Subject: Mobile inclined screw feeder for food powders

Hello,

We supply bakeries and spice packers. They fill mixers and packing machines by hand from a ladder, and want to stop that. Please design a screw feeder on wheels: a hopper that an operator fills from the floor, and an inclined screw that lifts the product into the machine. We expect to sell 300 a year, at a middling price.

The products are free-flowing powders and granules, up to 0.9 kg per litre. We need 2 cubic metres an hour. The hopper should take 60 litres, with its edge no more than 1,050 mm above the floor. The feeder must restart after a stop with product in it, and the operator must be able to free a jam.

Our customers' machines have inlets up to 1,650 mm high, with the inlet's centre up to 350 mm in from the front edge. A flexible sleeve closes the gap to the spout. It fits spouts of 100 to 125 mm outside diameter and is held by a 20 mm strap.

One person wheels the feeder between rooms on level floors, so keep it under 125 kg empty. The doorways are 900 mm wide and 2.4 m high. Power is 400 V three-phase from a 16 A socket.

It is washed with water between products, indoors. One person should be able to open it with ordinary hand tools, and no water or product may stay behind in it. Everything that touches the product must be fit for food. Hands must be kept from the screw at the hopper, to ISO 13857.

We will build it in our own shop, a sheet-metal and tube fabricator that works in small lots. Moulds and press tools won't pay at this number.

Regards,
Purchasing and production

# The design

## What the machines and doorways ask for

Sizes along the conveyor are measured from the tube's foot. The loads are:

- a full hopper, taken as 700 N
- a tube full of product after a stop
- full motor torque against a jam
- a 300 N load on the hopper's guard

The hard part is reach. The spout must clear a 1,650 mm machine and stand 350 mm behind its front edge, while the wheels stay in front of it.

## Slope and reach

All three slopes below keep the same foot height, spout and outlet height.

| Slope | Spout position on the tube | Result |
|---|---|---|
| 30° | 3.1 m | The spout hangs about 2.5 m beyond the hopper; too long and too ready to tip |
| 42° | 2.31 m | The inlet may lie about 410 mm behind the machine's edge; chosen |
| 60° | 1.74 m | The tube's underside meets the machine's edge with only about 250 mm of reach |

The outlet's centre is 1,809 mm above the floor. The branch leaves the tube square, and a mitred mouth turns the flow down to within 6° of plumb.

## Screw size and speed

The sleeve limits the spout to 125 mm, so tube, branch and mouth are all 114 x 2 mm. A 100 mm flight leaves a 5 mm gap in the 110 mm bore. On a 33.7 mm core with 67 mm pitch it sweeps 0.45 litres a turn. At 310 rpm that is 0.45 x 310 x 60 = 8.4 m³/h, or 2.1 m³/h at 25% filling.

Core and flight weigh about 3.3 kg/m. Over a 2.38 m span the screw whirls at about 640 rpm, twice its speed. It sags about 2 mm, and straightening to 1 mm still leaves room in the gap.

The tube can also sway on its frame. I estimate its first sideways sway at 6.5 Hz loaded, against 5.2 Hz for the screw. The frame is therefore 35 x 3 mm square tube, about a third stiffer in bending than a 2 mm wall.

## Where the motor goes

| Drive | Verdict |
|---|---|
| Motor at the top | Its 25 kg would put about 245 N on the overhang; I estimate that 137 N at the spout lifts the empty feeder without outriggers, and with them the weight lost at the foot would still leave it close to tipping |
| Geared motor in line at the foot | A jam loads the gear teeth directly |
| Motor beside the foot, with belts | Weight stays low and the belts can slip; chosen |

A 1.5 kW six-pole motor runs at 925 rpm. Pulleys of 67 and 200 mm give 310 rpm and 1,500 / 96.9 x 2.99 = 46 N m. A four-pole motor at about 1,450 rpm would need a large pulley of about 313 mm, and the bracket's side plates stand 220 mm apart. On the same pulleys it would turn the screw at 8 Hz, above the tube's sway.

Two XPZ 787 belts run at 171 mm centres. Four jack bolts raise the motor to tension them. A reversing starter lets the operator back a jam out.

## A screw that lifts out

The screw cannot leave downward, because the floor is in the way. With the top cap off, it is drawn up out of the tube by an eye bolt in its M8 thread. Its lower journal carries an 8 mm cross pin that drops into a slot in the spindle's nose. At 46 N m the pin carries 46 / 0.022 = 2.1 kN at each side, or 42 MPa in shear. That is at rated torque; in a jam the motor pulls harder until the belts slip or it stalls, so pin and slot must be worked out for that torque before release. Coned ends on nose and socket catch the screw when it goes back in.

The spindle runs in two 6205 bearings. A 6004 in the cap carries the top journal and takes the thrust in reverse.

## Hopper, guard and drain

The funnel's end walls slope at 44° and its side walls at 53°. The hopper holds 71 litres to the brim: 22.3 in the collar and 48.4 in the funnel. A grid of 40 mm squares lies 110 mm under the rim. The shortest way from it through the throat to the flight is just over 200 mm, and ISO 13857 asks for 200 behind such a square.

A grid of 30 mm squares is welded into the mouth, flush with its end. From its upper face the shortest way to the flight is 134 mm, and ISO 13857 asks for 120 behind such a square. A mouth 30 mm shorter would leave only 109, even from its edge.

At the foot, a spigot on the end plate fills the tube up to 19 mm. Inlet and clean-out both begin there, so only the thin gap round the spigot, 3.5 mm deep to the O-ring's groove, lies below the drain. The hollow of the upper shaft seal can hold a little water too.

## Runners, castors and feet

Two runners under the legs reach out toward the spout as outriggers and carry the spout-end castors 300 mm beyond the legs. With these castors under the legs, the feeder would tip toward the spout at an estimated 15° empty, and at 7° with a blocked tube and an empty hopper. On the runners it takes 36° and 28°. With a full hopper and a blocked tube each of these castors would carry 75 kg, over its 70; here it is 56.

Four M12 levelling feet carry the feeder while it runs. They are screwed down with an 18 mm spanner until the castors are clear of the floor, and locked with a nut. They stand 70 mm inside the castors, so on them the feeder tips at 33° and 25°.

## Materials and processes at 300 a year

| Pieces | Material | Process and what it asks |
|---|---|---|
| Legs, runners, rails, stays | 304 square tube | Sawn square, TIG-welded in a jig; one section; runners drilled for the foot bushes |
| Bracket, cheeks, deck, grids, small plates, foot flange | 304, 5 mm; flange 8 mm | Laser, one bend in the bracket; threads tapped in the plate |
| Hopper walls, tip plate | 304, 1.5 mm | Laser and brake; skirt, rim, collar and slope in one sheet |
| Throat, door | 304, 2 mm | Cut flat and rolled; one seam closes the throat |
| Tube, spout, mouth | Polished 304 tube | Sawn; openings and cope milled |
| Core, flight | 304 pipe and strip | Sawn; strip cold-rolled on edge |
| Journals, end plate, housing, cap, ferrule, foot bushes | 304 | Turned; related seats in one chucking |
| Spindle | 420 | Turned, milled, nose and seal track hardened, seats ground |
| Pulleys | Cast iron | Large one sand-cast and turned, small one turned; keyways broached |
| Belt guard and hood | 304, 1.5 mm | Laser, bent or rolled, stitch-welded |
| Gaskets | EPDM, food-grade silicone | Cut from sheet |

Motor, starter, belts, bearings, seals, clamp, castors, levelling feet and fasteners are bought, and set the mating sizes.

## Order of assembly

1. Weld frame and drive bracket; weld the hopper and bolt it on.
2. Weld throat, flange, hanger, spout and ferrule to the tube, then the mouth to the spout and the grid into the mouth. Weld the tube into the frame and dress the throat from the open hopper.
3. Fit the hopper's grid, castors and feet, then end plate, bearing unit and large pulley.
4. Mount the motor, lay on and tension the belts, and fit guard and hood.
5. Slide the screw down the tube; clamp on the cap; fit the clean-out door and starter.

## Check against the brief

- **Output, 2 m³/h:** met only from 24% filling. At 20% it is 1.7, a shortfall. To be tested per product. For 20% the screw needs 2,000 / (0.45 x 60 x 0.2) = 370 rpm, so a smaller large pulley with shorter belts, and a brace that lifts the tube's sway to 6.5 x 370 / 310 = 7.8 Hz. The torque then falls to 46 x 310 / 370 = 39 N m, to be tested on a full tube.
- **Hopper, 60 litres:** met, 71 to the brim.
- **Filling edge, 1,050 mm:** met, 950 over the rim studs.
- **Inlet 1,650 high, 350 in:** met; the mouth's lowest edge is at 1,803, and the reach is about 410.
- **Sleeve:** met; 114 mm diameter, and 55 mm straight on the mouth's shortest side.
- **Doorway:** met; 793 mm wide with brake pedals turned out, 2,150 high.
- **Mass, 125 kg:** estimated at 120, which leaves 5 kg for the foot seals and for the brace, if a product needs it; to be weighed with them.
- **Supply:** met at the socket; even if efficiency times power factor were only 0.5, the motor would draw 1,500 / (1.73 x 400 x 0.5) = 4.3 A of the 16. That the starter's range of 2.5 to 4 A covers the motor isn't shown; it must be chosen by the rated current on the motor's data sheet.
- **Restart when full, and freeing a jam:** 46 N m and reverse are there; to be tested.
- **Washing:** missed at the foot. 10 mm spanners open cap, grid and door; the cap's clamp bolts need two, and a step, as they are about 2.1 m up. Motor and starter are IP55, against water jets; the mains inlet has no rating yet and must match them. The spigot's gap and the shaft seal's hollow do hold water, so both must be closed by seals flush with the spigot's face. How these seals are held there, clear of the screw's lower end, has to be worked out. Complete draining is then to be tested.
- **Food contact:** 304, 420, food-grade FKM with PTFE lips, silicone and the nylon inserts of the grid's lock nuts touch the product; met only once the silicone parts and these nuts are ordered in a food grade, which the parts list doesn't ask for yet.
- **Hands at the hopper:** met, just over 200 mm.
- **300 a year in the buyer's shop, without moulds or press tools:** not met in full; the large pulley needs a foundry pattern and the foot gasket a steel-rule die. The buyer must agree to these, or the pulley is turned from solid and the gasket cut by water jet. Casting, flight rolling, hardening and grinding lie outside a sheet-metal and tube shop; the buyer is to be asked whether they, and the turning, may be bought in.
- **Middling price:** not costed; the buyer must name a target, and the cost be worked out against it before release.

Weak spots, which I accept only where no change is asked for:

- Drawing the screw needs about 3.7 m of headroom. This stays open until the buyer says how high the washing rooms are; for lower ones the screw must be split into coupled lengths.
- On its feet, with a blocked tube and an empty hopper, the feeder tips toward the spout at an estimated 25°. Nothing may hang on the spout.
- The model below doesn't have the flush foot seals yet, nor the smaller pulley and the brace for 20% filling. The seals hold up its release, and so do pulley and brace if a product fills the screw under 24%.
- With a full hopper the spout-end castors carry an estimated 46 of their 70 kg each, and 56 if the tube is blocked too. It must be emptied before moving.
- A blocked tube on soft castors can sway at the running speed, so the feeder may run only with its feet screwed down. The runners bend between leg and foot, which the 6.5 Hz leaves out; the sway may be lower and is to be worked out anew before release. A bump test on the first machine must confirm the estimates.
- Without its sleeve the spout is guarded only by the mouth's grid, and no guard has an interlock. The feeder is unplugged before a hand goes in. Powder flow and washing through this grid are to be tested.
- The plate in the hopper's tip slopes at only 32°, so caking powders are excluded.

design.py (build123d, millimetres) builds the pieces and their assembly, and ends with product, the parts list, where each made piece names the folder of its shop programs. Its other words: bodies: what moves as one, the first standing still; joins: how the copies of a body hold; joints: a tree, each at 0 in the pose drawn; couples: gears, screws, belts and cables; rolls: how it runs on the floor; cables: drawn only; order: each copy with the way it comes from, and how far; show: about six seconds of the product at work; along: threaded on before the wire is fixed; in_place: wound, tied or threaded where it sits; carries: the load of its use; yearly: how many are made in a year; spec: the ratings, loads, sizes and flows of such a product. Part 1 of 2:

FILE: design.py
"""Mobile inclined screw feeder: a hopper in a frame on castors, and a belt-driven screw in a polished tube."""
from math import asin, atan2, cos, degrees, hypot, radians, sin, sqrt, tan

from build123d import *

# Stock
BOX, BOX_WALL, BOX_R = 35, 3, 4.5               # square tube of the frame, stiff enough to keep the sway above the screw's speed
PLATE, PLATE_R = 5, 6.5                         # plate and its inside bend radius
SHEET, SHEET_R = 1.5, 1.5                       # sheet and its inside bend radius
M5_CLEAR, M6_CLEAR, M8_CLEAR, CLINCH_HOLE = 5.5, 6.6, 9, 6.4
NUT_H, WASHER_T, STUD_L = 6.8, 1.6, 16          # M8 nut, washers and weld studs

# Frame
LONG_RAIL, SHORT_RAIL = 725, 585
LEG_X, LEG_Y = (LONG_RAIL + BOX) / 2, (SHORT_RAIL + BOX) / 2
RIM_Z, TOP_RAIL_Z, LOW_RAIL_Z = 935, 889, 331
STAY_X = 194                                    # the stays that carry the motor end of the bracket
CASTOR_H, CASTOR_PLATE, CASTOR_HOLES, CASTOR_T = 68, 60, 46, 2.5
WHEEL_D, WHEEL_W, HUB_D, AXLE_D, TRAIL = 50, 20, 38, 6, 12
OUTREACH = 300                                  # from the spout-end legs out to their castors, against tipping
RUNNER_L, RUNNER_Z = 2 * LEG_X + BOX + OUTREACH, CASTOR_H + PLATE + BOX / 2
LEG_Z, CAP_Z = RUNNER_Z + BOX / 2, RIM_Z - SHEET - PLATE
STAND_IN, STAND_LIFT, STAND_H = 70, 10, 125     # levelling feet, so far inside the castors; drawn raised, for wheeling
BUSH_D, BUSH_L = 20, BOX + 4                    # their threaded bushes, welded through the runners

# Conveyor. Its pieces are drawn with z up the tube from the tube's foot, and x square to it, upward.
SLOPE, FOOT = 42, (-73, 0, 462)
AXIS = Pos(FOOT) * Rot(0, SLOPE - 90, 0)
TUBE_D, TUBE_WALL, TUBE_L = 114, 2, 2385
TUBE_R, BORE_R = TUBE_D / 2, TUBE_D / 2 - TUBE_WALL
SADDLE_X = sqrt(TUBE_R ** 2 - BORE_R ** 2)      # where the bore of an equal branch meets the tube
THROAT_Z, THROAT_RUN = 110, 76
WINDOW_D = 106                                  # inlet and outlet openings
SPOUT_Z, SPOUT_L, MOUTH_L = 2308, 158, 80
MOUTH_HOLE, MOUTH_PITCH, MOUTH_RIM = 30, 34, 3  # welded hand guard, 134 from the screw (ISO 13857: 120 behind a 30 square)
MITRE = (90 - SLOPE) / 2
FLOOR_Z = THROAT_Z - (THROAT_RUN + WINDOW_D) / 2  # inlet and clean-out begin at the end plate's face, so that the foot drains
PORT_L, PORT_W, PORT_R = 100, 44, 10            # clean-out opening
PORT_Z = FLOOR_Z + PORT_L / 2
DOOR_L, DOOR_ARC, DOOR_T, DOOR_STUD_ANGLE, DOOR_NOTCH = 118, 112, 2, 40, 8  # it guards the screw, so its nuts need a spanner
LINING_T, LINING_SET = 3, 2                     # the door's closed-cell silicone sponge, free and squeezed
HANGER_W, HANGER_FOOT = 110, 30                 # the plate from which the tube hangs under the top rail
FLANGE_D, FLANGE_T, TIE_PCD = 160, 8, 140
GASKET_T, GASKET_SET = 8, 7                     # free, and squeezed until the end plate seats on the flange
LAND_D, FOOT_SPIGOT_D = 120, 108.5              # that seat, and the spigot that fills the tube's foot
O_RING_BORE, O_RING_CORD, O_GROOVE_D, O_GROOVE_Z, O_GROOVE_W = 100, 6, 100.5, 8, 7.5  # squeezed 12 to 29% in a stock bore of 111 to 109
SPIGOT_D, SPIGOT_L = 109.5, 3                   # the cap centres in the ferrule's bore
FERRULE_D, FERRULE_L, FERRULE_LIP, FERRULE_CONE = 130, 25, 2.85, 20  # DIN 32676 clamp face for 114.3 tube
RING_T, RING_SET = 2, 1.7                       # the cap's seal, free and squeezed
CLAMP_BOLT_X, CLAMP_LUG, CLAMP_TURN = 87, 14, 20  # the cap guards the screw, so the clamp's nuts need a spanner
CAP_FACE_Z = TUBE_L + FERRULE_L + RING_SET
BOSS_D, BOSS_H = 54, 32
TOP_SEAL_D, TOP_TRACK_D = 47, 28                # seal 28 x 47 x 7 in the cap
TOP_BEARING_D, TOP_BEARING_BORE, TOP_BEARING_W, TOP_RING_D = 42, 20, 12, 27  # 6004: it also takes the thrust in reverse
CAP_BORE, TOP_BEARING_Z, PULLER_D, PULLER_Z = 41.98, 10, 36, 28  # its M7 seat, and room behind it for a puller

# Hopper, measured inside
MOUTH_X, MOUTH_Y, TIP_Y = 355, 285, 32          # half sizes at the collar and at the bottom
DEPTH, COLLAR, RIM_W, SKIRT, SEAM = 395, 55, 50, 32, 0.15
END_WALL, SIDE_WALL = (MOUTH_X, MOUTH_Y, 0, TIP_Y), (MOUTH_Y, MOUTH_X, TIP_Y, 0)
STUD_IN, STUD_HOLE = LEG_X - MOUTH_X, 11        # from the collar to the rim studs; the holes take up the welded frame's error
TIP_RISE, TIP_SLOPE = 12, 32                    # the plate that floors the tip and sheds into the outlet
GRID_DEPTH, GRID_HOLE, GRID_PITCH = 110, 40, 45  # bolted hand guard, 210 from the screw (ISO 13857: 200 behind a 40 square)
GRID_COLUMNS, GRID_ROWS, GRID_R, GRID_BORDER, GRID_EAR_R = 12, 10, 3, 10, 9
GRID_STUD_X, GRID_STUD_Y, GRID_STUD_HOLE, REST_W, REST_L = 180, 231, 8, 30, 25

# Screw, right-handed, two-thirds pitch: 0.45 litres a turn, 2.1 m3/h at 310 rpm and 25% filling
# It is straightened to 1 mm after welding; it runs at half its whirling speed, and under the tube's first sway
FLIGHT_D, FLIGHT_W, FLIGHT_T, PITCH, TURNS, FLIGHT_Z = 100, 33, 2, 67, 17, 26
CORE_D, CORE_WALL, CORE_Z, CORE_L = 33.7, 2, 80, 2312
PLUG_D, PLUG_L = 29.4, 25
SOCKET_D, SOCKET_Z, SOCKET_L, PIN_D, PIN_Z = 22, 22, 45, 8, 46
BELL_D, BELL_L, TIP_D, TIP_L = 30, 11, 14, 11   # the socket's mouth and the spindle's tip catch 8 off centre; the loose screw lies 5 low
JOURNAL_D, JOURNAL_L, END_FLOAT = 19.98, 16, 2  # g6, for the cap to slide off; the core is trimmed to the welded tube, for 1 to 3 of float
COLLAR_L, LEAD_D, LEAD_L, PULL_TAP = 8, 25, 4, 16  # a cone leads the cap's seal on; M8 for an eye bolt, to draw the screw by
SHOULDER_Z = CAP_FACE_Z + TOP_BEARING_Z - END_FLOAT

# Bearing unit
END_PLATE_T, REGISTER_D, REGISTER_L, LIP_T, LIP_D = 10, 51.94, 4, 2, 25
SHAFT_D, SEAL_D, SEAL_W, BEARING_D, BEARING_W = 25, 40, 7, 52, 15  # seals 24 x 40 x 7, bearings 6205
TRACK_D, TRACK_Z, STEP_L = 24, -30, 3           # the hardened seal track lies under the bearing's bore
SEAL_Z, SEAL_ENTRY_D = FLOOR_Z - LIP_T - 2 * SEAL_W, 42
SPINDLE_D, HOUSING_BORE, INNER_RING_D = 25.01, 52.015, 33.6  # k5 and H7: the standing outer rings slide in by hand
HOUSING_Z = -GASKET_SET - END_PLATE_T
HOUSING_D, HOUSING_L, NECK_D, NECK_L, HOUSING_PCD, SHOULDER_D = 64, 129, 90, 50, 76, 44
HOUSING_TAP, WEEP_D, WEEP_Z = 12, 5, -26
UPPER_BEARING_Z, LOWER_BEARING_Z = -49, -141
RELIEF = [(25.5, -50), (26.5, -54), (26.5, -121), (25.5, -125)]  # the bore is eased between the seats
CLIP_Z, CLIP_GROOVE_D, CLIP_GROOVE_W = -33.7, 55, 2.15  # DIN 472, 52 x 2
NOSE_D, NOSE_TIP, BELLY_D = 21.7, 64, 30        # the play in the socket lets the screw tilt by 0.8 degrees
SLOT_W, FLARE_W, FLARE_L = 8.4, 11, 4
SLOT_Z = PIN_Z + (SLOT_W - PIN_D) / 2           # the pin rests in the slot's round end
SEAT_D, TAIL_D, TAIL_Z, TAIL_TAP = 24, 23.97, -171, 20
KEY_W, KEY_H, KEY_L, KEY_Z, KEY_FLOOR = 8, 7, 25, -156.5, 8  # DIN 6885
KEYWAY_W, KEYWAY_TO = 8.1, 15.3                 # D10 in the hubs

# Belt drive: two XPZ 787 belts, 67 to 200, 925 to 310 rpm; ISO 4183 SPZ grooves
SMALL_D, LARGE_D, CENTRES = 67, 200, 171
MOTOR_DROP, MOTOR_RISE = 4, 16                  # the motor's travel under the hood, for short belts and for stretched ones
PULLEY_Z, PULLEY_W, GROOVE_PITCH = -148, 28, 12
GROOVE_W, GROOVE_ABOVE, GROOVE_DEPTH, SMALL_VEE, LARGE_VEE = 8.5, 2, 11, 34, 38
GROOVES = [PULLEY_Z - (PULLEY_W + side * GROOVE_PITCH) / 2 for side in (-1, 1)]
PULLEY_HUB_D, SMALL_HUB_L = 44, 10
LARGE_NOSE_D, LARGE_HUB_Z, RECESS_D, WEB_T, LARGE_RIM_D = 40, -172, 32, 12, 168
MOTOR_Z = PULLEY_Z - PULLEY_W - SMALL_HUB_L     # the shaft's shoulder
MOTOR_H, MOTOR_A, MOTOR_B, MOTOR_C, MOTOR_SHAFT_L, MOTOR_FOOT_T = 90, 140, 125, 56, 50, 12  # IEC 90L, B3
MOTOR_D, MOTOR_CORE_D, FAN_Z, MOTOR_L, GLAND = 172, 148, -195, 278, (88, 0, -62)

# Drive bracket and guard
BRACKET_W, BRACKET_Z, BRACKET_X, BRACKET_END = 220, -66, 100, -206
BELT_GAP_W, BELT_GAP_Z, BELT_GAP_R, NECK_HOLE = 158, -118, 10, 94
CHEEK = [(BRACKET_X, BRACKET_Z), (28, BRACKET_Z), (28, -128), (47, -180), (47, -385), (107, -385), (107, BRACKET_END), (BRACKET_X, BRACKET_END)]
DECK_X, DECK_L = 53, 170                        # under the motor, which drops 12 to take the belts
SPANNER_WINDOW, SPANNER_AT = (36, 46, 6), (77, -237)  # the way to the front jack nuts
GUARD_Z, GUARD_W, GUARD_SCREW_X, GUARD_R = -145, 41, 82, BRACKET_W / 2 - 0.3
GUARD_TOP, GUARD_SLOT, GUARD_TONGUE = BRACKET_X - PLATE, 68, 130
HOOD_X, HOOD_R, HOOD_LEAN, HOOD_SPAN, HOOD_SCREW_Y = 181, 45, 21, 216, 96
HOOD_Y = (HOOD_R + (HOOD_X - BRACKET_X) * sin(radians(HOOD_LEAN))) / cos(radians(HOOD_LEAN))
PEEP_D, PEEP_RUN = 10, 75                       # a plugged hole in the hood's flank, so far up it, to look at the belts through
SHAFT_CAP_D, SHAFT_CAP_H, SHAFT_CAP_WALL, KNOB_D, KNOB_H = 60, 12, 2, 24, 18
SHAFT_CAP_X = CENTRES + (MOTOR_RISE - MOTOR_DROP) / 2
STARTER_X, STARTER_Z, STARTER_PLATE, STARTER_HOLES = -120, 798, (100, 200), (70, 110)
STARTER_FOOT, MOTOR_GLAND, EARTH_GLAND = 3, (-69, -25, 42), (18, -63, 42)
EARTH_STUD, EARTH_STUD_L, LUG_T, LUG_L = (-18, -85, PLATE), 12, 0.8, 22  # the frame's own earth, on the starter plate

# The bracket stands on the cross rail, and the hanger reaches the top rail
BRACKET_FOOT = (LOW_RAIL_Z + BOX / 2 - FOOT[2] - (BRACKET_Z - PLATE) * sin(radians(SLOPE))) / cos(radians(SLOPE))
CROSS_RAIL_X = (AXIS * Pos(BRACKET_FOOT, 0, BRACKET_Z - PLATE)).position.X
HANGER_TOP = Plane(AXIS).to_local_coords((-LEG_X, 0, TOP_RAIL_Z - BOX / 2))

UP, DOWN = (Align.CENTER, Align.CENTER, Align.MIN), (Align.CENTER, Align.CENTER, Align.MAX)


def turned(*outline):
    """A body of revolution about z, from its (radius, z) outline."""
    with BuildPart(mode=Mode.PRIVATE) as body:
        with BuildSketch(Plane.XZ):
            Polygon(*outline, align=None)
        revolve(axis=Axis.Z)
    return body.part


def ring(outer, inner, height):
    with BuildPart() as part:
        with BuildSketch():
            Circle(outer / 2)
            Circle(inner / 2, mode=Mode.SUBTRACT)
        extrude(amount=height)
    return part.part


def bolt_circle(diameter):
    return PolarLocations(diameter / 2, 4, start_angle=45)


# ---- Frame

def box_tube(length):
    with BuildPart() as tube:
        with BuildSketch():
            RectangleRounded(BOX, BOX, BOX_R)
            offset(amount=-BOX_WALL, mode=Mode.SUBTRACT)
        extrude(amount=length / 2, both=True)
    return tube.part


def make_leg():
    return box_tube(CAP_Z - LEG_Z)


def make_runner():
    """Lies under two legs and reaches out toward the spout; drilled for the foot bushes."""
    stand = (RUNNER_L - BOX) / 2 - STAND_IN
    with BuildPart() as runner:
        add(box_tube(RUNNER_L))
        with Locations((0, 0, -stand), (0, 0, stand)):
            Cylinder(BUSH_D / 2 + 0.1, 2 * BOX, rotation=(0, 90, 0), mode=Mode.SUBTRACT)
    return runner.part


def make_foot_bush():
    return ring(BUSH_D, 12, BUSH_L)  # M12


def make_long_rail():
    return box_tube(LONG_RAIL)


def make_short_rail():
    return box_tube(SHORT_RAIL)


def make_stay():
    return box_tube((SHORT_RAIL - BRACKET_W) / 2 - PLATE)


def make_foot_plate():
    with BuildPart() as plate:
        with BuildSketch():
            RectangleRounded(CASTOR_PLATE, CASTOR_PLATE, 4)
            with GridLocations(CASTOR_HOLES, CASTOR_HOLES, 2, 2):
                Circle(5 / 2, mode=Mode.SUBTRACT)  # M5
        extrude(amount=PLATE)
    return plate.part


def make_leg_cap():
    with BuildPart() as cap:
        with BuildSketch():
            RectangleRounded(BOX, BOX, BOX_R)
        extrude(amount=PLATE)
    return cap.part


def make_starter_plate():
    with BuildPart() as plate:
        with BuildSketch():
            RectangleRounded(*STARTER_PLATE, 5)
            with GridLocations(*STARTER_HOLES, 2, 2):
                Circle(5 / 2, mode=Mode.SUBTRACT)  # M5
        extrude(amount=PLATE)
    return plate.part


# ---- Drive bracket

def make_bracket():
    """Bent plate: one leg stands under the tube's foot, the other forks round the belts."""
    with BuildPart() as bracket:
        with BuildSketch(Plane.XZ):
            with BuildLine():
                FilletPolyline((BRACKET_FOOT, BRACKET_Z), (BRACKET_X, BRACKET_Z), (BRACKET_X, BRACKET_END), radius=PLATE_R + PLATE)
                offset(amount=PLATE, side=Side.RIGHT)
            make_face()
        extrude(amount=BRACKET_W / 2, both=True)
        with BuildSketch(Plane.XY.offset(BRACKET_Z)):
            Circle(NECK_HOLE / 2)
            with bolt_circle(TIE_PCD):
                Circle(M8_CLEAR / 2)
        extrude(amount=-PLATE, mode=Mode.SUBTRACT)
        with BuildSketch(Plane.YZ.offset(BRACKET_X)):
            with Locations((0, BRACKET_END)):
                RectangleRounded(BELT_GAP_W, 2 * (BELT_GAP_Z - BRACKET_END), BELT_GAP_R)
            with Locations((0, GUARD_Z - GUARD_W / 2)), GridLocations(2 * HOOD_SCREW_Y, 0, 2, 1):
                Circle(5 / 2)  # M5
        extrude(amount=-PLATE, mode=Mode.SUBTRACT)
    return bracket.part


def make_cheek():
    with BuildPart() as cheek:
        with BuildSketch() as outline:
            Polygon(*CHEEK, align=None)
            fillet(outline.vertices().filter_by(lambda v: v.X != BRACKET_X and v.Y != BRACKET_Z), 5)
            fillet(outline.vertices().group_by(Axis.Y)[-1].sort_by(Axis.X)[-1], PLATE_R + PLATE)
            with Locations((GUARD_SCREW_X, GUARD_Z - GUARD_W / 2)):
                Circle(M5_CLEAR / 2, mode=Mode.SUBTRACT)
            with Locations(SPANNER_AT):
                RectangleRounded(*SPANNER_WINDOW, mode=Mode.SUBTRACT)
        extrude(amount=PLATE)
    return cheek.part


def make_deck():
    """Carries the four jack bolts on which the motor is raised to tension the belts."""
    with BuildPart() as deck:
        with BuildSketch():
            Rectangle(DECK_L, BRACKET_W)
            with GridLocations(MOTOR_B, MOTOR_A, 2, 2):
                Circle(M8_CLEAR / 2, mode=Mode.SUBTRACT)
        extrude(amount=PLATE)
    return deck.part


# ---- Hopper

def slope_plane(reach, tip_reach):
    """The inner face of a wall's slope, x pointing down it from the collar."""
    return Plane((-reach, 0, -COLLAR), x_dir=(reach - tip_reach, 0, COLLAR - DEPTH), z_dir=(DEPTH - COLLAR, 0, reach - tip_reach))


# The outlet wall as the throat sees it, and how far down its slope the throat's middle lies
THROAT = AXIS * Pos(0, 0, THROAT_Z) * Rot(0, 90, 0)
THROAT_TOP = Plane(THROAT.inverse() * Pos(0, 0, RIM_Z) * slope_plane(MOUTH_X, 0).offset(-SHEET - SEAM).location)
OUTLET_RUN = THROAT_TOP.to_local_coords(THROAT_TOP.intersect(Axis.Z)).X


def hopper_wall(reach, half, tip_reach, tip_half, outlet=False):
    """Skirt, rim, collar and slope in one sheet, on the -x side of the hopper's centre; z = 0 is the top of the rim."""
    edge, round_ = reach + RIM_W, SHEET_R + SHEET
    run, end = hypot(reach - tip_reach, DEPTH - COLLAR), half - SEAM
    with BuildPart() as wall:
        with BuildSketch(Plane.XZ):
            with BuildLine():
                FilletPolyline((-edge, -SKIRT), (-edge, 0), (-reach, 0), (-reach, -COLLAR), (-tip_reach, -DEPTH), radius=(round_, round_, SHEET_R))
                offset(amount=SHEET, side=Side.RIGHT)
            make_face()
        extrude(amount=end + RIM_W - SHEET, both=True)
        with BuildSketch():  # mitres, each with half a stud hole
            Polygon((-edge, end + RIM_W - round_), (round_ - edge, end + RIM_W - round_), (-reach - round_, end + round_), (-reach - round_, end + RIM_W), (-edge, end + RIM_W), align=None)
            with Locations((-reach - STUD_IN, half + STUD_IN)):
                Circle(STUD_HOLE / 2)
            mirror(about=Plane.XZ)
        extrude(amount=-round_, mode=Mode.SUBTRACT)
        with BuildSketch():  # ends of the collar
            with Locations((-reach - round_, end)):
                Rectangle(edge, RIM_W, align=Align.MIN)
            mirror(about=Plane.XZ)
        extrude(amount=-RIM_Z, mode=Mode.SUBTRACT)
        with BuildSketch(slope_plane(reach, tip_reach)):  # taper of the slope
            Polygon((0, end), (run, max(tip_half - SEAM, SEAM)), (run + 1, 0), (run + 1, half), (0, half), align=None)
            mirror(about=Plane.XZ)
            if outlet:
                with Locations((OUTLET_RUN, 0)):
                    SlotCenterToCenter(THROAT_RUN, 2 * BORE_R)
        extrude(amount=2 * SHEET, both=True, mode=Mode.SUBTRACT)
    return wall.part


def make_side_wall():
    return hopper_wall(*SIDE_WALL)


def make_end_wall():
    return hopper_wall(*END_WALL)


def make_outlet_wall():
    return hopper_wall(*END_WALL, outlet=True)


def hopper_half(depth):
    """Half the funnel's length and width at that depth under the rim."""
    share = (DEPTH - depth) / (DEPTH - COLLAR)
    return share * MOUTH_X, TIP_Y + share * (MOUTH_Y - TIP_Y)


WALL_SLOPE, SIDE_LEAN = degrees(atan2(DEPTH - COLLAR, MOUTH_X)), degrees(atan2(MOUTH_Y - TIP_Y, DEPTH - COLLAR))
TIP_PLATE_L = 2 * TIP_RISE * cos(radians(WALL_SLOPE)) / sin(radians(WALL_SLOPE - TIP_SLOPE))


def make_tip_plate():
    """Along x from the outlet's lip up to the end wall."""
    low, high = (hopper_half(DEPTH - TIP_RISE - run * sin(radians(TIP_SLOPE)))[1] - SEAM for run in (0, TIP_PLATE_L))
    with BuildPart() as plate:
        with BuildSketch():
            Polygon((SEAM, -low), (TIP_PLATE_L - SEAM, -high), (TIP_PLATE_L - SEAM, high), (SEAM, low), align=None)
        extrude(amount=SHEET)
    return plate.part


def grid_studs():
    return GridLocations(2 * GRID_STUD_X, 2 * GRID_STUD_Y, 2, 2)


def make_grid():
    """It stands clear of the walls on four ears, so that the charge slides past its edge."""
    with BuildPart() as grid:
        with BuildSketch():
            RectangleRounded(*[(count - 1) * GRID_PITCH + GRID_HOLE + 2 * GRID_BORDER for count in (GRID_COLUMNS, GRID_ROWS)], GRID_BORDER)
            with grid_studs():
                Circle(GRID_EAR_R)
                Circle(GRID_STUD_HOLE / 2, mode=Mode.SUBTRACT)
            with GridLocations(GRID_PITCH, GRID_PITCH, GRID_COLUMNS, GRID_ROWS):
                RectangleRounded(GRID_HOLE, GRID_HOLE, GRID_R, mode=Mode.SUBTRACT)
        extrude(amount=PLATE)
    return grid.part

def make_grid_rest():
    """Flat bar along z, bevelled to the side wall."""
    with BuildPart() as rest:
        Box(REST_W, PLATE, 2 * REST_L, align=UP)
        split(bisect_by=Plane.XY.offset(REST_L).rotated((SIDE_LEAN, 0, 0)), keep=Keep.BOTTOM)
    return rest.part


def make_throat():
    """Oblong saddle, rolled from one strip, between the tube (along x) and the outlet wall."""
    with BuildPart() as room:
        with BuildSketch():
            SlotCenterToCenter(THROAT_RUN, 2 * BORE_R)
        extrude(amount=DEPTH)
        split(bisect_by=THROAT_TOP, keep=Keep.BOTTOM)
        Cylinder(TUBE_R, 2 * TUBE_D, rotation=(0, 90, 0), mode=Mode.SUBTRACT)
    with BuildPart() as throat:
        for face in room.faces().filter_by(lambda f: abs(f.normal_at().Z) < 0.01):
            thicken(face, amount=TUBE_WALL)
    return throat.part


# ---- Tube

def make_tube():
    with BuildPart() as tube:
        add(ring(TUBE_D, 2 * BORE_R, TUBE_L))
        with BuildSketch(Plane.YZ):
            with Locations((0, THROAT_Z)):
                SlotCenterToCenter(THROAT_RUN, WINDOW_D, rotation=90)
        extrude(amount=TUBE_D, mode=Mode.SUBTRACT)
        with BuildSketch(Plane.YZ):
            with Locations((0, SPOUT_Z)):
                Circle(WINDOW_D / 2)
            with Locations((0, PORT_Z)):
                RectangleRounded(PORT_W, PORT_L, PORT_R)
        extrude(amount=-TUBE_D, mode=Mode.SUBTRACT)
    return tube.part


def mitred_tube(length):
    with BuildPart() as tube:
        add(ring(TUBE_D, 2 * BORE_R, length + TUBE_R))
        split(bisect_by=Plane.XY.offset(length).rotated((0, MITRE, 0)), keep=Keep.BOTTOM)
    return tube.part


def make_spout():
    """The branch, coped to the tube, which runs along x at z = 0."""
    with BuildPart() as spout:
        add(mitred_tube(SPOUT_L))
        split(bisect_by=Plane.XY.offset(SADDLE_X + 1))
        Cylinder(TUBE_R, 2 * TUBE_D, rotation=(0, 90, 0), mode=Mode.SUBTRACT)
    return spout.part


def make_mouth():
    return mitred_tube(MOUTH_L)


def make_mouth_grid():
    radius = BORE_R - 0.1
    with BuildPart() as grid:
        with BuildSketch():
            Circle(radius)
            with GridLocations(MOUTH_PITCH, MOUTH_PITCH, 3, 3):
                RectangleRounded(MOUTH_HOLE, MOUTH_HOLE, GRID_R, mode=Mode.SUBTRACT)
        extrude(amount=PLATE)
        add(ring(2 * radius, 2 * (radius - MOUTH_RIM), PLATE))
    return grid.part


def make_foot_flange():
    with BuildPart() as flange:
        with BuildSketch():
            Circle(FLANGE_D / 2)
            Circle(TUBE_R + 0.1, mode=Mode.SUBTRACT)
            with bolt_circle(TIE_PCD):
                Circle(8 / 2, mode=Mode.SUBTRACT)  # M8
        extrude(amount=FLANGE_T)
    return flange.part


def make_foot_gasket():
    with BuildPart() as gasket:
        with BuildSketch():
            Circle(FLANGE_D / 2)
            Circle(LAND_D / 2, mode=Mode.SUBTRACT)
            with bolt_circle(TIE_PCD):
                Circle(M8_CLEAR / 2, mode=Mode.SUBTRACT)
        extrude(amount=GASKET_T)
    return gasket.part

def make_hanger():
    with BuildPart() as hanger:
        with BuildSketch():
            with Locations((HANGER_FOOT, 0)):
                Rectangle(HANGER_TOP.X - HANGER_FOOT, HANGER_W, align=(Align.MIN, Align.CENTER))
            Circle(TUBE_R, mode=Mode.SUBTRACT)
        extrude(amount=PLATE)
    return hanger.part


def door_shell(radius, thickness):
    """A curved plate round +x, notched for the two studs."""
    with BuildPart() as shell:
        with BuildSketch():
            with BuildLine():
                CenterArc((0, 0), radius, -DOOR_ARC / 2, DOOR_ARC)
                offset(amount=thickness, side=Side.RIGHT)
            make_face()
        extrude(amount=DOOR_L / 2, both=True)
        with BuildSketch(Plane.YZ.rotated((0, 0, DOOR_STUD_ANGLE))):
            SlotCenterPoint((TUBE_R / 2, 0), (0, 0), DOOR_NOTCH)
        notch = extrude(amount=TUBE_D, mode=Mode.SUBTRACT)
        mirror(notch, about=Plane.XZ, mode=Mode.SUBTRACT)
    return shell.part


def make_door():
    return door_shell(TUBE_R + LINING_SET, DOOR_T)


def make_door_lining():
    return door_shell(TUBE_R, LINING_T)


def cone_height(radius):
    """Thickness of a clamp flange at that radius."""
    return FERRULE_LIP + (FERRULE_D / 2 - radius) * tan(radians(FERRULE_CONE))


def make_ferrule():
    return turned((BORE_R, 0), (TUBE_R, 0), (TUBE_R, FERRULE_L - cone_height(TUBE_R)), (FERRULE_D / 2, FERRULE_L - FERRULE_LIP), (FERRULE_D / 2, FERRULE_L), (BORE_R, FERRULE_L))


def make_cap_ring():
    return ring(FERRULE_D - 2, 2 * BORE_R, RING_T)


def make_cap():
    with BuildPart() as cap:
        add(turned((0, -SPIGOT_L), (SPIGOT_D / 2, -SPIGOT_L), (SPIGOT_D / 2, 0), (FERRULE_D / 2, 0), (FERRULE_D / 2, FERRULE_LIP), (TUBE_R, cone_height(TUBE_R)),
                   (BOSS_D / 2, cone_height(TUBE_R)), (BOSS_D / 2, BOSS_H), (0, BOSS_H)))
        chamfer(cap.edges().sort_by(Axis.Z)[-1], 2)
        with Locations((0, 0, -SPIGOT_L)):
            Cylinder(TOP_SEAL_D / 2, SEAL_W, align=UP, mode=Mode.SUBTRACT)
            Cylinder(CAP_BORE / 2, SPIGOT_L + TOP_BEARING_Z + TOP_BEARING_W, align=UP, mode=Mode.SUBTRACT)
            Cylinder(PULLER_D / 2, SPIGOT_L + PULLER_Z, align=UP, mode=Mode.SUBTRACT)
        circles = cap.edges().filter_by(GeomType.CIRCLE).sort_by(Axis.Z)
        chamfer([next(edge for edge in circles if edge.radius == d / 2) for d in (TOP_SEAL_D, CAP_BORE)], 0.5)  # the seats' mouths
    return cap.part


# ---- Screw

def make_flight():
    """A strip, rolled on edge into a helix; two of them, end to end, make the screw."""
    # A flight mill's cones taper the strip, from 2.5 at the root to 1.5 at the rim; here it has its mean thickness
    with BuildPart() as flight:
        with BuildLine():
            helix = Helix(PITCH, PITCH, (FLIGHT_D - FLIGHT_W) / 2)
        with BuildSketch(Plane(helix @ 0, x_dir=(1, 0, 0), z_dir=helix % 0)):
            Rectangle(FLIGHT_W, FLIGHT_T)
        sweep(path=Wire([Pos(0, 0, turn * PITCH) * helix.edge() for turn in range(TURNS)]), is_frenet=True)
    return flight.part


def make_core():
    return ring(CORE_D, CORE_D - 2 * CORE_WALL, CORE_L)


def make_drive_journal():
    """Its bell mouth climbs onto the spindle's nose, and its pin drops into the slot there."""
    with BuildPart() as journal:
        add(turned((BELL_D / 2, SOCKET_Z), (CORE_D / 2, SOCKET_Z), (CORE_D / 2, CORE_Z), (PLUG_D / 2, CORE_Z), (PLUG_D / 2, CORE_Z + PLUG_L), (0, CORE_Z + PLUG_L),
                   (0, SOCKET_Z + SOCKET_L), (SOCKET_D / 2, SOCKET_Z + SOCKET_L), (SOCKET_D / 2, SOCKET_Z + BELL_L)))
        chamfer(journal.edges().sort_by(Axis.Z)[-1], 1)
        with Locations((0, 0, PIN_Z)):
            Cylinder(PIN_D / 2, 2 * CORE_D, rotation=(0, 90, 0), mode=Mode.SUBTRACT)
    return journal.part


def make_top_journal():
    shoulder = SHOULDER_Z - CORE_Z - CORE_L
    with BuildPart() as journal:
        Cylinder(PLUG_D / 2, PLUG_L, align=DOWN)
        Cylinder(CORE_D / 2, COLLAR_L, align=UP)
        add(turned((0, 0), (TOP_TRACK_D / 2, 0), (TOP_TRACK_D / 2, shoulder - LEAD_L), (LEAD_D / 2, shoulder), (0, shoulder)))
        Cylinder(JOURNAL_D / 2, shoulder + JOURNAL_L, align=UP)
        ends = journal.edges().filter_by(GeomType.CIRCLE).sort_by(Axis.Z)
        chamfer([ends[0], ends[-1]], 1)
        with Locations((0, 0, shoulder + JOURNAL_L)):
            Hole(8 / 2, PULL_TAP)  # M8
    return journal.part


# ---- Bearing unit

def make_end_plate():
    """Seats on the foot flange, plugs the tube's foot, holds the two seals and centres the housing."""
    with BuildPart() as plate:
        with Locations((0, 0, HOUSING_Z)):
            Cylinder(FLANGE_D / 2, END_PLATE_T, align=UP)
            Cylinder(LAND_D / 2, -HOUSING_Z, align=UP)
            Cylinder(FOOT_SPIGOT_D / 2, FLOOR_Z - HOUSING_Z, align=UP)
            Cylinder(REGISTER_D / 2, REGISTER_L, align=DOWN)
            with bolt_circle(TIE_PCD):
                Cylinder(M8_CLEAR / 2, END_PLATE_T, align=UP, mode=Mode.SUBTRACT)
            with PolarLocations(HOUSING_PCD / 2, 4, start_angle=45):
                Cylinder(6 / 2, HOUSING_TAP, align=UP, mode=Mode.SUBTRACT)  # M6
        chamfer(plate.edges().sort_by(Axis.Z)[-1], 0.5)
        add(Pos(0, 0, O_GROOVE_Z) * ring(LAND_D, O_GROOVE_D, O_GROOVE_W), mode=Mode.SUBTRACT)
        add(turned((0, FLOOR_Z - LIP_T), (SEAL_D / 2, FLOOR_Z - LIP_T), (SEAL_D / 2, SEAL_Z), (SEAL_ENTRY_D / 2, SEAL_Z - STEP_L), (SEAL_ENTRY_D / 2, HOUSING_Z - REGISTER_L),
                   (0, HOUSING_Z - REGISTER_L)), mode=Mode.SUBTRACT)
        Hole(LIP_D / 2)
        chamfer(plate.edges().group_by(Axis.Z)[0], 0.5)
    return plate.part


def make_housing():
    with BuildPart() as housing:
        with Locations((0, 0, HOUSING_Z)):
            Cylinder(NECK_D / 2, NECK_L, align=DOWN)
            Cylinder(HOUSING_D / 2, HOUSING_L, align=DOWN)
            CounterBoreHole(SHOULDER_D / 2, HOUSING_BORE / 2, HOUSING_Z - LOWER_BEARING_Z)
            with bolt_circle(HOUSING_PCD):
                Hole(M6_CLEAR / 2)
        chamfer(housing.edges().filter_by(GeomType.CIRCLE).group_by(Axis.Z)[-1].sort_by(SortBy.RADIUS)[-2], 1)
        add(turned(*RELIEF), mode=Mode.SUBTRACT)
        with Locations((0, 0, CLIP_Z)):
            Cylinder(CLIP_GROOVE_D / 2, CLIP_GROOVE_W, align=UP, mode=Mode.SUBTRACT)
        with Locations((0, 0, WEEP_Z)):  # powder falls out here when the seals are worn
            Cylinder(WEEP_D / 2, NECK_D, rotation=(0, -90, 0), align=UP, mode=Mode.SUBTRACT)
    return housing.part


def make_spindle():
    with BuildPart() as spindle:
        add(turned((0, TAIL_Z), (TAIL_D / 2 - 1, TAIL_Z), (TAIL_D / 2, TAIL_Z + 1), (TAIL_D / 2, LOWER_BEARING_Z), (SPINDLE_D / 2, LOWER_BEARING_Z + 1.5), (SPINDLE_D / 2, LOWER_BEARING_Z + BEARING_W),
                   (BELLY_D / 2, LOWER_BEARING_Z + BEARING_W), (BELLY_D / 2, UPPER_BEARING_Z), (SPINDLE_D / 2, UPPER_BEARING_Z), (SPINDLE_D / 2, TRACK_Z - STEP_L), (TRACK_D / 2, TRACK_Z),
                   (TRACK_D / 2, FLOOR_Z), (NOSE_D / 2, FLOOR_Z + STEP_L), (NOSE_D / 2, NOSE_TIP - TIP_L), (TIP_D / 2, NOSE_TIP), (0, NOSE_TIP)))
        with Locations((0, 0, TAIL_Z)):
            Cylinder(8 / 2, TAIL_TAP, align=UP, mode=Mode.SUBTRACT)  # M8
        with BuildSketch(Plane.YZ.offset(KEY_FLOOR)):
            with Locations((0, KEY_Z)):
                SlotOverall(KEY_L, KEY_W, rotation=90)
        extrude(amount=KEY_H, mode=Mode.SUBTRACT)
        with BuildSketch(Plane.YZ):
            SlotCenterPoint((0, NOSE_TIP), (0, SLOT_Z), SLOT_W)
            Polygon((-SLOT_W / 2, NOSE_TIP - FLARE_L), (SLOT_W / 2, NOSE_TIP - FLARE_L), (FLARE_W / 2, NOSE_TIP), (-FLARE_W / 2, NOSE_TIP), align=None)
        extrude(amount=NOSE_D, both=True, mode=Mode.SUBTRACT)
    return spindle.part


# ---- Belt drive

def vee(datum_d, angle, z, depth=GROOVE_DEPTH):
    """The four (radius, z) corners of a groove or belt, from the top down and up again."""
    corners = [(datum_d / 2 + up, GROOVE_W / 2 + up * tan(radians(angle / 2))) for up in (GROOVE_ABOVE, GROOVE_ABOVE - depth)]
    return [(r, z + w) for r, w in corners] + [(r, z - w) for r, w in corners[::-1]]


def pulley(body, datum_d, angle):
    with BuildPart() as wheel:
        add(body)
        for z in GROOVES:
            add(turned(*vee(datum_d, angle, z)), mode=Mode.SUBTRACT)
        with BuildSketch():
            Circle(SEAT_D / 2)
            Rectangle(KEYWAY_TO, KEYWAY_W, align=(Align.MIN, Align.CENTER))
        extrude(amount=MOTOR_Z, mode=Mode.SUBTRACT)
    return wheel.part


def make_small_pulley():
    with BuildPart() as body:
        with Locations((0, 0, PULLEY_Z)):
            Cylinder(SMALL_D / 2 + GROOVE_ABOVE, PULLEY_W, align=DOWN)
            Cylinder(PULLEY_HUB_D / 2, PULLEY_W + SMALL_HUB_L, align=DOWN)
        with Locations((0, 0, MOTOR_Z + SMALL_HUB_L / 2)):
            Cylinder(5 / 2, PULLEY_HUB_D, rotation=(0, -90, 0), align=UP, mode=Mode.SUBTRACT)  # M5
    return pulley(body.part, SMALL_D, SMALL_VEE)


def pulley_dish():
    """The hollow between hub and rim, which stays as cast."""
    web = PULLEY_Z - WEB_T
    with BuildPart() as dish:
        add(turned((PULLEY_HUB_D / 2, MOTOR_Z), (LARGE_RIM_D / 2 + 2, MOTOR_Z), (LARGE_RIM_D / 2, web), (PULLEY_HUB_D / 2 + 2, web)))
        fillet(dish.edges().filter_by(GeomType.CIRCLE).group_by(Axis.Z)[-1], 4)
    return dish.part


def make_large_pulley():
    """Dished below; the nose of its hub clamps the lower bearing's inner ring."""
    rim, low = LARGE_D / 2 + GROOVE_ABOVE, PULLEY_Z - PULLEY_W
    with BuildPart() as body:
        add(turned((0, LOWER_BEARING_Z), (INNER_RING_D / 2, LOWER_BEARING_Z), (LARGE_NOSE_D / 2, LOWER_BEARING_Z - 1), (LARGE_NOSE_D / 2, PULLEY_Z), (rim, PULLEY_Z), (rim, low), (RECESS_D / 2, low),
                   (RECESS_D / 2, LARGE_HUB_Z), (0, LARGE_HUB_Z)))
        add(pulley_dish(), mode=Mode.SUBTRACT)
    return pulley(body.part, LARGE_D, LARGE_VEE)


def make_end_washer():
    return ring(RECESS_D - 2, M8_CLEAR, PLATE)


def make_guard_band():
    with BuildPart() as band:
        with BuildSketch():
            with BuildLine():
                leg = Line((GUARD_TOP, GUARD_R), (0, GUARD_R))
                bow = JernArc(leg @ 1, leg % 1, GUARD_R, 180)
                Line(bow @ 1, (GUARD_TOP, -GUARD_R))
                offset(amount=SHEET, side=Side.LEFT)
            make_face()
        extrude(amount=-GUARD_W)
        with Locations((GUARD_SCREW_X, 0, -GUARD_W / 2)):
            Cylinder(CLINCH_HOLE / 2, 2 * BRACKET_W, rotation=(90, 0, 0), mode=Mode.SUBTRACT)  # M5 clinch nuts
    return band.part


def guard_outline():
    with BuildSketch(mode=Mode.PRIVATE) as outline:
        Circle(GUARD_R)
        split(bisect_by=Plane.YZ, keep=Keep.BOTTOM)
        Rectangle(GUARD_TOP, 2 * GUARD_R, align=(Align.MIN, Align.CENTER))
    return outline.sketch


def make_guard_back():
    """Slotted, to slide on past the housing; it reaches through the bracket to the hood."""
    with BuildPart() as back:
        with BuildSketch():
            add(guard_outline())
            Rectangle(BRACKET_X - 1, BELT_GAP_W - 6, align=(Align.MIN, Align.CENTER))
            SlotCenterPoint((GUARD_TOP, 0), (0, 0), GUARD_SLOT, mode=Mode.SUBTRACT)
        extrude(amount=SHEET)
    return back.part


def make_guard_front():
    """Its tongue closes the hood on the motor's side."""
    with BuildPart() as front:
        with BuildSketch():
            add(guard_outline())
            Rectangle(GUARD_TONGUE, BELT_GAP_W - 6, align=(Align.MIN, Align.CENTER))
        extrude(amount=SHEET)
    return front.part


def hood_line(radius):
    """Knee, tangent point and crown of the hood's outline, from the bracket up over the small pulley."""
    lean = radians(HOOD_LEAN)
    return (BRACKET_X, HOOD_Y + (radius - HOOD_R) / cos(lean)), (HOOD_X + radius * sin(lean), radius * cos(lean)), (HOOD_X + radius, 0)


PEEP = Pos(BRACKET_X, -HOOD_Y, -GUARD_W / 2) * Rot(0, 0, HOOD_LEAN) * Pos(PEEP_RUN, 0, 0) * Rot(90, 0, 0)  # on the flank's inner face


def make_hood_band():
    knee, tangent, crown = hood_line(HOOD_R)
    with BuildPart() as band:
        with BuildSketch():
            with BuildLine():
                FilletPolyline((BRACKET_X, HOOD_SPAN / 2), knee, tangent, radius=SHEET_R + SHEET)
                RadiusArc(tangent, crown, HOOD_R)
                mirror(about=Plane.XZ)
                offset(amount=SHEET, side=Side.LEFT)
            make_face()
        extrude(amount=-GUARD_W)
        with BuildSketch(Plane.YZ.offset(BRACKET_X)):
            with Locations((0, -GUARD_W / 2)), GridLocations(2 * HOOD_SCREW_Y, 0, 2, 1):
                Circle(M5_CLEAR / 2)
        extrude(amount=SHEET, mode=Mode.SUBTRACT)
        with Locations(PEEP):
            Cylinder(PEEP_D / 2, 4 * SHEET, mode=Mode.SUBTRACT)
    return band.part


def make_hood_plate():
    """Its tongue closes the slot in the guard's back."""
    knee, tangent, crown = hood_line(HOOD_R + SHEET)
    tongue = GUARD_SLOT / 2 - 1
    with BuildPart() as plate:
        with BuildSketch():
            with BuildLine():
                Polyline((tongue / 2, 0), (tongue / 2, tongue), (BRACKET_X, tongue), knee, tangent)
                RadiusArc(tangent, crown, HOOD_R + SHEET)
                mirror(about=Plane.XZ)
            make_face()
            Circle(GUARD_SLOT / 2, mode=Mode.SUBTRACT)
            with Locations((SHAFT_CAP_X, 0)):
                Circle(SHAFT_CAP_D / 2 - SHAFT_CAP_WALL, mode=Mode.SUBTRACT)
        extrude(amount=SHEET)
    return plate.part


def make_shaft_cap():
    """Covers the end of the motor's shaft and its key."""
    with BuildPart() as cap:
        Cylinder(SHAFT_CAP_D / 2, SHAFT_CAP_H, align=UP)
        Cylinder(KNOB_D / 2, SHAFT_CAP_H + KNOB_H, align=UP)
        chamfer(cap.edges().sort_by(Axis.Z)[-1], 1)
        Cylinder(SHAFT_CAP_D / 2 - SHAFT_CAP_WALL, SHAFT_CAP_H - SHAFT_CAP_WALL, align=UP, mode=Mode.SUBTRACT)
    return cap.part


# ---- Bought parts

def screw(d, length, head_d, head_h, hexagon=False, key=0):
    with BuildPart() as part:
        with BuildSketch():
            RegularPolygon(head_d / 2, 6, major_radius=False) if hexagon else Circle(head_d / 2)
        extrude(amount=head_h)
        if key:
            fillet(part.edges().sort_by(Axis.Z)[-1], head_h * 0.8 if head_h < d else 0.5)
            with BuildSketch(Plane.XY.offset(head_h)):
                RegularPolygon(key / 2, 6, major_radius=False)
            extrude(amount=-head_h * 0.6, mode=Mode.SUBTRACT)
        Cylinder(d / 2, length, align=DOWN)
    return part.part


def hex_nut(d, flats, height, collar=0):
    """With a collar, it has a nylon insert."""
    with BuildPart() as nut:
        with BuildSketch():
            RegularPolygon(flats / 2, 6, major_radius=False)
        extrude(amount=height)
        Cylinder(flats / 2 - 0.4, height + collar, align=UP)
        Hole(d / 2)
    return nut.part


def rod(d, length, align=UP):
    with BuildPart() as part:
        Cylinder(d / 2, length, align=align)
    return part.part


def make_door_stud():
    """As welded: its foot has melted to the tube's round."""
    with BuildPart() as stud:
        Cylinder(6 / 2, TUBE_R + STUD_L, align=UP)
        Cylinder(7.5 / 2, TUBE_R + 1, align=UP)
        Cylinder(TUBE_R, TUBE_D, rotation=(0, 90, 0), mode=Mode.SUBTRACT)
    return stud.part

def make_clinch_nut():
    return turned((2.5, -0.9), (3.2, -0.9), (3.2, 0), (4.35, 0), (4.35, 2), (2.5, 2))


def make_hood_plug():
    """Its barbed prongs spring out behind the sheet."""
    shank = PEEP_D / 2
    with BuildPart() as plug:
        add(turned((0, SHEET + 1.5), (shank, SHEET + 1), (shank + 1.5, SHEET), (shank, SHEET), (shank, 0), (shank + 0.4, -0.4), (shank - 0.2, -2.5), (shank - 0.6, -2.5),
                   (shank - 0.4, 0), (shank - 0.4, SHEET + 0.5), (0, SHEET + 1)))
        with Locations((0, 0, SHEET)), PolarLocations(shank, 6):
            Box(3, 2, PEEP_D, align=DOWN, mode=Mode.SUBTRACT)
    return plug.part


def make_key(length=KEY_L):
    with BuildPart() as key:
        with BuildSketch(Plane.YZ):
            SlotOverall(length, KEY_W - 0.03, rotation=90)  # h9
        extrude(amount=KEY_H)
    return key.part


def make_seal(shaft_d, bore_d):
    """As moulded: the case is a little over its bore, the lip a little under its shaft."""
    lip, case = shaft_d / 2 - 0.25, bore_d / 2 + 0.12
    return turned((lip, SEAL_W - 2), (lip + 1.5, 0), (case, 0), (case, SEAL_W), (case - 1.5, SEAL_W), (case - 1.5, 1.5), (lip + 2.7, 1.5), (lip + 1.5, SEAL_W - 1), (lip, SEAL_W - 1))


def bearing_rings(bore, land, outside, width):
    """Inner and outer ring; the row of balls is a bead in the outer one."""
    with BuildPart() as inner:
        add(ring(land, bore, width))
        with Locations((0, 0, width / 2)):
            Torus(land / 2, 1.52, mode=Mode.SUBTRACT)
    with BuildPart() as outer:
        add(ring(outside, land + 0.6, width))
        with Locations((0, 0, width / 2)):
            Torus(land / 2, 1.5)
    return inner.part, outer.part


def make_o_ring():
    with BuildPart() as o_ring:
        Torus((O_RING_BORE + O_RING_CORD) / 2, O_RING_CORD / 2)
    return o_ring.part


def make_circlip():
    with BuildPart() as clip:
        add(ring(CLIP_GROOVE_D, 47.5, 2))
        Box(CLIP_GROOVE_D, 10, 10, align=(Align.MIN, Align.CENTER, Align.CENTER), mode=Mode.SUBTRACT)
    return clip.part


def make_belt():
    large, small = LARGE_D / 2, SMALL_D / 2
    lean = asin((large - small) / CENTRES)
    with BuildPart() as belt:
        with BuildLine() as path:
            wrap = CenterArc((0, 0), large, 180, degrees(lean) + 90)
            span = Line(wrap @ 1, (CENTRES + small * sin(lean), -small * cos(lean)))
            RadiusArc(span @ 1, (CENTRES + small, 0), -small)
            mirror(about=Plane.XZ)
        with BuildSketch(Plane.XZ):
            Polygon(*[(-r, z) for r, z in vee(LARGE_D, LARGE_VEE, 0, depth=8)], align=None)
        sweep(path=path.wire())
    return belt.part


def make_clamp_half():
    """Its V groove draws cap and ferrule together; z = 0 is the middle of the joint."""
    lip, root = TUBE_R + 3, FERRULE_D / 2 + 1
    side = [*[(r, RING_SET / 2 + cone_height(r)) for r in (root, lip)], (lip, 10), (root + 5, 10), (root + 9, 6)]
    with BuildPart() as half:
        add(turned(*side, *[(r, -z) for r, z in side[::-1]]))
        with GridLocations(2 * CLAMP_BOLT_X - 8, 0, 2, 1):
            Box(24, 2 * CLAMP_LUG, 14)
        with GridLocations(2 * CLAMP_BOLT_X, 0, 2, 1):
            Cylinder(M6_CLEAR / 2, 2 * CLAMP_LUG, rotation=(90, 0, 0), mode=Mode.SUBTRACT)
        split(bisect_by=Plane.XZ.offset(2))
    return half.part

def make_motor():
    """Finned frame with feet, end shield and terminal box; z = 0 is the shaft's shoulder."""
    with BuildPart() as motor:
        with Locations((0, 0, -1)):
            Cylinder(34, 8, align=DOWN)
        with Locations((0, 0, -8)):
            Cylinder(MOTOR_CORE_D / 2, -FAN_Z - 8, align=DOWN)
            Cylinder(MOTOR_CORE_D / 2 + 4, 20, align=DOWN)
            with bolt_circle(MOTOR_CORE_D + 8):
                Cylinder(8, 26, align=DOWN)
        with BuildSketch(Plane.XY.offset(FAN_Z)):
            with PolarLocations(MOTOR_CORE_D / 2, 25, start_angle=-108, angular_range=216, endpoint=True):
                Rectangle(MOTOR_D - MOTOR_CORE_D - 4, 3)
            with PolarLocations(MOTOR_CORE_D / 2, 2, start_angle=-49.5, angular_range=99, endpoint=True):  # flat lands among the fins
                Rectangle(MOTOR_D - MOTOR_CORE_D - 4, 17)
        extrude(amount=-FAN_Z - 32)
        with Locations((-MOTOR_H, 0, -MOTOR_C - MOTOR_B / 2)):
            with GridLocations(0, MOTOR_A - 10, 1, 2):
                Box(MOTOR_FOOT_T, 46, MOTOR_B + 26, align=(Align.MIN, Align.CENTER, Align.CENTER))
            with GridLocations(0, MOTOR_A - 44, 1, 2):
                Box(42, 12, MOTOR_B + 26, align=(Align.MIN, Align.CENTER, Align.CENTER))
        with BuildSketch(Plane.YZ.offset(-MOTOR_H)):
            with Locations((0, -MOTOR_C - MOTOR_B / 2)), GridLocations(MOTOR_A, MOTOR_B, 2, 2):
                Circle(5)
        extrude(amount=MOTOR_FOOT_T, mode=Mode.SUBTRACT)
        for start, side, height in ((60, 68, 38), (98, 74, 10)):  # terminal box and its lid
            with BuildSketch(Plane.YZ.offset(start)):
                with Locations((0, -128)):
                    RectangleRounded(side, side + 16, 8)
            extrude(amount=height)
        with Locations(Plane.YZ.offset(108)), Locations((0, -128)), GridLocations(58, 74, 2, 2):  # the lid's screws
            Cylinder(4, 2.5, align=UP)
        with Locations((GLAND[0], 0, GLAND[2])):
            Cylinder(10, 26, align=DOWN)
        Cylinder(SHAFT_D / 2 + 0.05, 100, align=DOWN, mode=Mode.SUBTRACT)
    return motor.part


def make_fan_cover():
    with BuildPart() as cover:
        add(turned((MOTOR_CORE_D / 2 - 5, FAN_Z), (MOTOR_D / 2, FAN_Z), (MOTOR_D / 2, 24 - MOTOR_L), (MOTOR_D / 2 - 18, -MOTOR_L), (0, -MOTOR_L), (0, 2 - MOTOR_L),
                   (MOTOR_D / 2 - 19, 2 - MOTOR_L), (MOTOR_D / 2 - 2, 25 - MOTOR_L), (MOTOR_D / 2 - 2, FAN_Z - 2), (MOTOR_CORE_D / 2 - 5, FAN_Z - 2)))
        with BuildSketch(Plane.XY.offset(-MOTOR_L)):
            with PolarLocations(44, 20):
                SlotOverall(40, 6)
        extrude(amount=2, mode=Mode.SUBTRACT)
    return cover.part


def make_motor_shaft():
    with BuildPart() as shaft:
        Cylinder(SHAFT_D / 2, 100, align=DOWN)
        Cylinder(TAIL_D / 2, MOTOR_SHAFT_L, align=UP)  # 24 j6, drawn with play in the pulley
        chamfer(shaft.edges().sort_by(Axis.Z)[-1], 1)
        with Locations((KEY_FLOOR, 0, MOTOR_SHAFT_L / 2)):
            add(make_key(40))
    return shaft.part


def make_starter():
    """Enclosed starter with rotary switch, stop button, and glands for the motor's cable and the earth lead; its back is z = 0."""
    with BuildPart() as box:
        Box(90, 130, STARTER_FOOT, align=UP)
        with GridLocations(*STARTER_HOLES, 2, 2):
            Hole(M5_CLEAR / 2)
        with BuildSketch():
            RectangleRounded(90, 96, 8)
        extrude(amount=80)
        with Locations((0, -22, 80)):
            Cylinder(20, 6, align=UP)
            Box(10, 40, 20, align=UP)
        with Locations((0, 24, 80)):
            add(turned((0, 0), (11, 0), (11, 14), (20, 14), (20, 22), (12, 26), (0, 26)))
        with Locations(Pos(MOTOR_GLAND) * Rot(0, -90, 0)):
            Cylinder(10, 24, align=DOWN)
        with Locations(Pos(EARTH_GLAND) * Rot(90, 0, 0)):
            Cylinder(7, 15, align=DOWN)
    return box.part


def make_earth_lug():
    with BuildPart() as lug:
        with BuildSketch():
            SlotCenterPoint((LUG_L / 4, 0), (0, 0), 5)
            Circle(11 / 2)
            Circle(6.5 / 2, mode=Mode.SUBTRACT)
        extrude(amount=LUG_T)
        with Locations(Pos(LUG_L, 0, 2.5) * Rot(0, 90, 0)):
            Cylinder(2.5, LUG_L / 2, align=DOWN)
    return lug.part


def make_mains_plug():
    """The starter's IEC 60309 inlet, 16 A 3P+E: a shroud round three phase pins and the thicker earth pin."""
    with BuildPart() as plug:
        Cylinder(49.5 / 2, 45, align=UP)
        with Locations((0, 0, 45)):
            Hole(43.5 / 2, 37)
        with PolarLocations(21.5 / 2, 4):
            Cylinder(5 / 2, 44, align=UP)
        with Locations((0, -21.5 / 2)):
            Cylinder(7 / 2, 44, align=UP)
    return plug.part


def make_levelling_foot():
    """A pad on a threaded spindle with a hexagon; z = 0 is its sole."""
    with BuildPart() as foot:
        add(turned((0, 0), (20, 0), (20, 4), (11, 12), (0, 12)))
        with BuildSketch(Plane.XY.offset(12)):
            RegularPolygon(9, 6, major_radius=False)
        extrude(amount=8)
        Cylinder(12 / 2, STAND_H, align=UP)
    return foot.part


def make_castor_plate():
    with BuildPart() as plate:
        with BuildSketch():
            RectangleRounded(CASTOR_PLATE, CASTOR_PLATE, 4)
            with GridLocations(CASTOR_HOLES, CASTOR_HOLES, 2, 2):
                Circle(3, mode=Mode.SUBTRACT)
        extrude(amount=-CASTOR_T)
        Cylinder(21, 7, align=DOWN)
        Cylinder(6, 13.5, align=DOWN)
    return plate.part


def make_castor_fork():
    crown, axle = CASTOR_H - 7, WHEEL_D / 2
    with BuildPart() as fork:
        with BuildSketch(Plane.XZ):
            Polygon((-19, crown - 6), (-19, crown - 14), (TRAIL - 7, axle - 3), (TRAIL, axle - 7), (TRAIL + 7, axle - 3), (TRAIL + 7, crown - 6), align=None)
        extrude(amount=WHEEL_W / 2 + 3.5, both=True)
        Box(CASTOR_H, WHEEL_W + 2, 2 * (crown - 9), mode=Mode.SUBTRACT)
        with Locations((0, 0, crown)):
            Cylinder(21, 9, align=DOWN)
            Hole(6.05, 7)
        with BuildSketch(Plane.XZ):  # brake pedal
            Polygon((16, crown - 8), (30, crown - 8), (43, crown), (42, crown + 2), (29, crown - 5), (16, crown - 5), align=None)
        extrude(amount=WHEEL_W / 2, both=True)
        with Locations((TRAIL, 0, axle)):
            Cylinder(AXLE_D / 2, WHEEL_W + 12, rotation=(90, 0, 0))
    return fork.part


def make_castor_hub():
    with BuildPart() as hub:
        Cylinder(HUB_D / 2, WHEEL_W)
        for z in (-WHEEL_W / 2, WHEEL_W / 2 - 5):
            add(Pos(0, 0, z) * ring(HUB_D - 8, 16, 5), mode=Mode.SUBTRACT)
        Hole(AXLE_D / 2 + 0.05)
    return hub.part


def make_tyre():
    with BuildPart() as tyre:
        Cylinder(WHEEL_D / 2, WHEEL_W)
        fillet(tyre.edges().filter_by(GeomType.CIRCLE), 5)
        Hole(HUB_D / 2)
    return tyre.part


def on_axis(x=0, y=0, z=0):
    return AXIS * Pos(x, y, z)


CORNERS = [(-LEG_X, -LEG_Y), (LEG_X, -LEG_Y), (LEG_X, LEG_Y), (-LEG_X, LEG_Y)]
CASTORS = [(x - OUTREACH if x < 0 else x, y) for x, y in CORNERS]
STANDS = [(x + STAND_IN if x < 0 else x - STAND_IN, y) for x, y in CASTORS]
ALONG_X, ALONG_Y, FLIP = Rot(0, 90, 0), Rot(90, 0, 0), Rot(180, 0, 0)
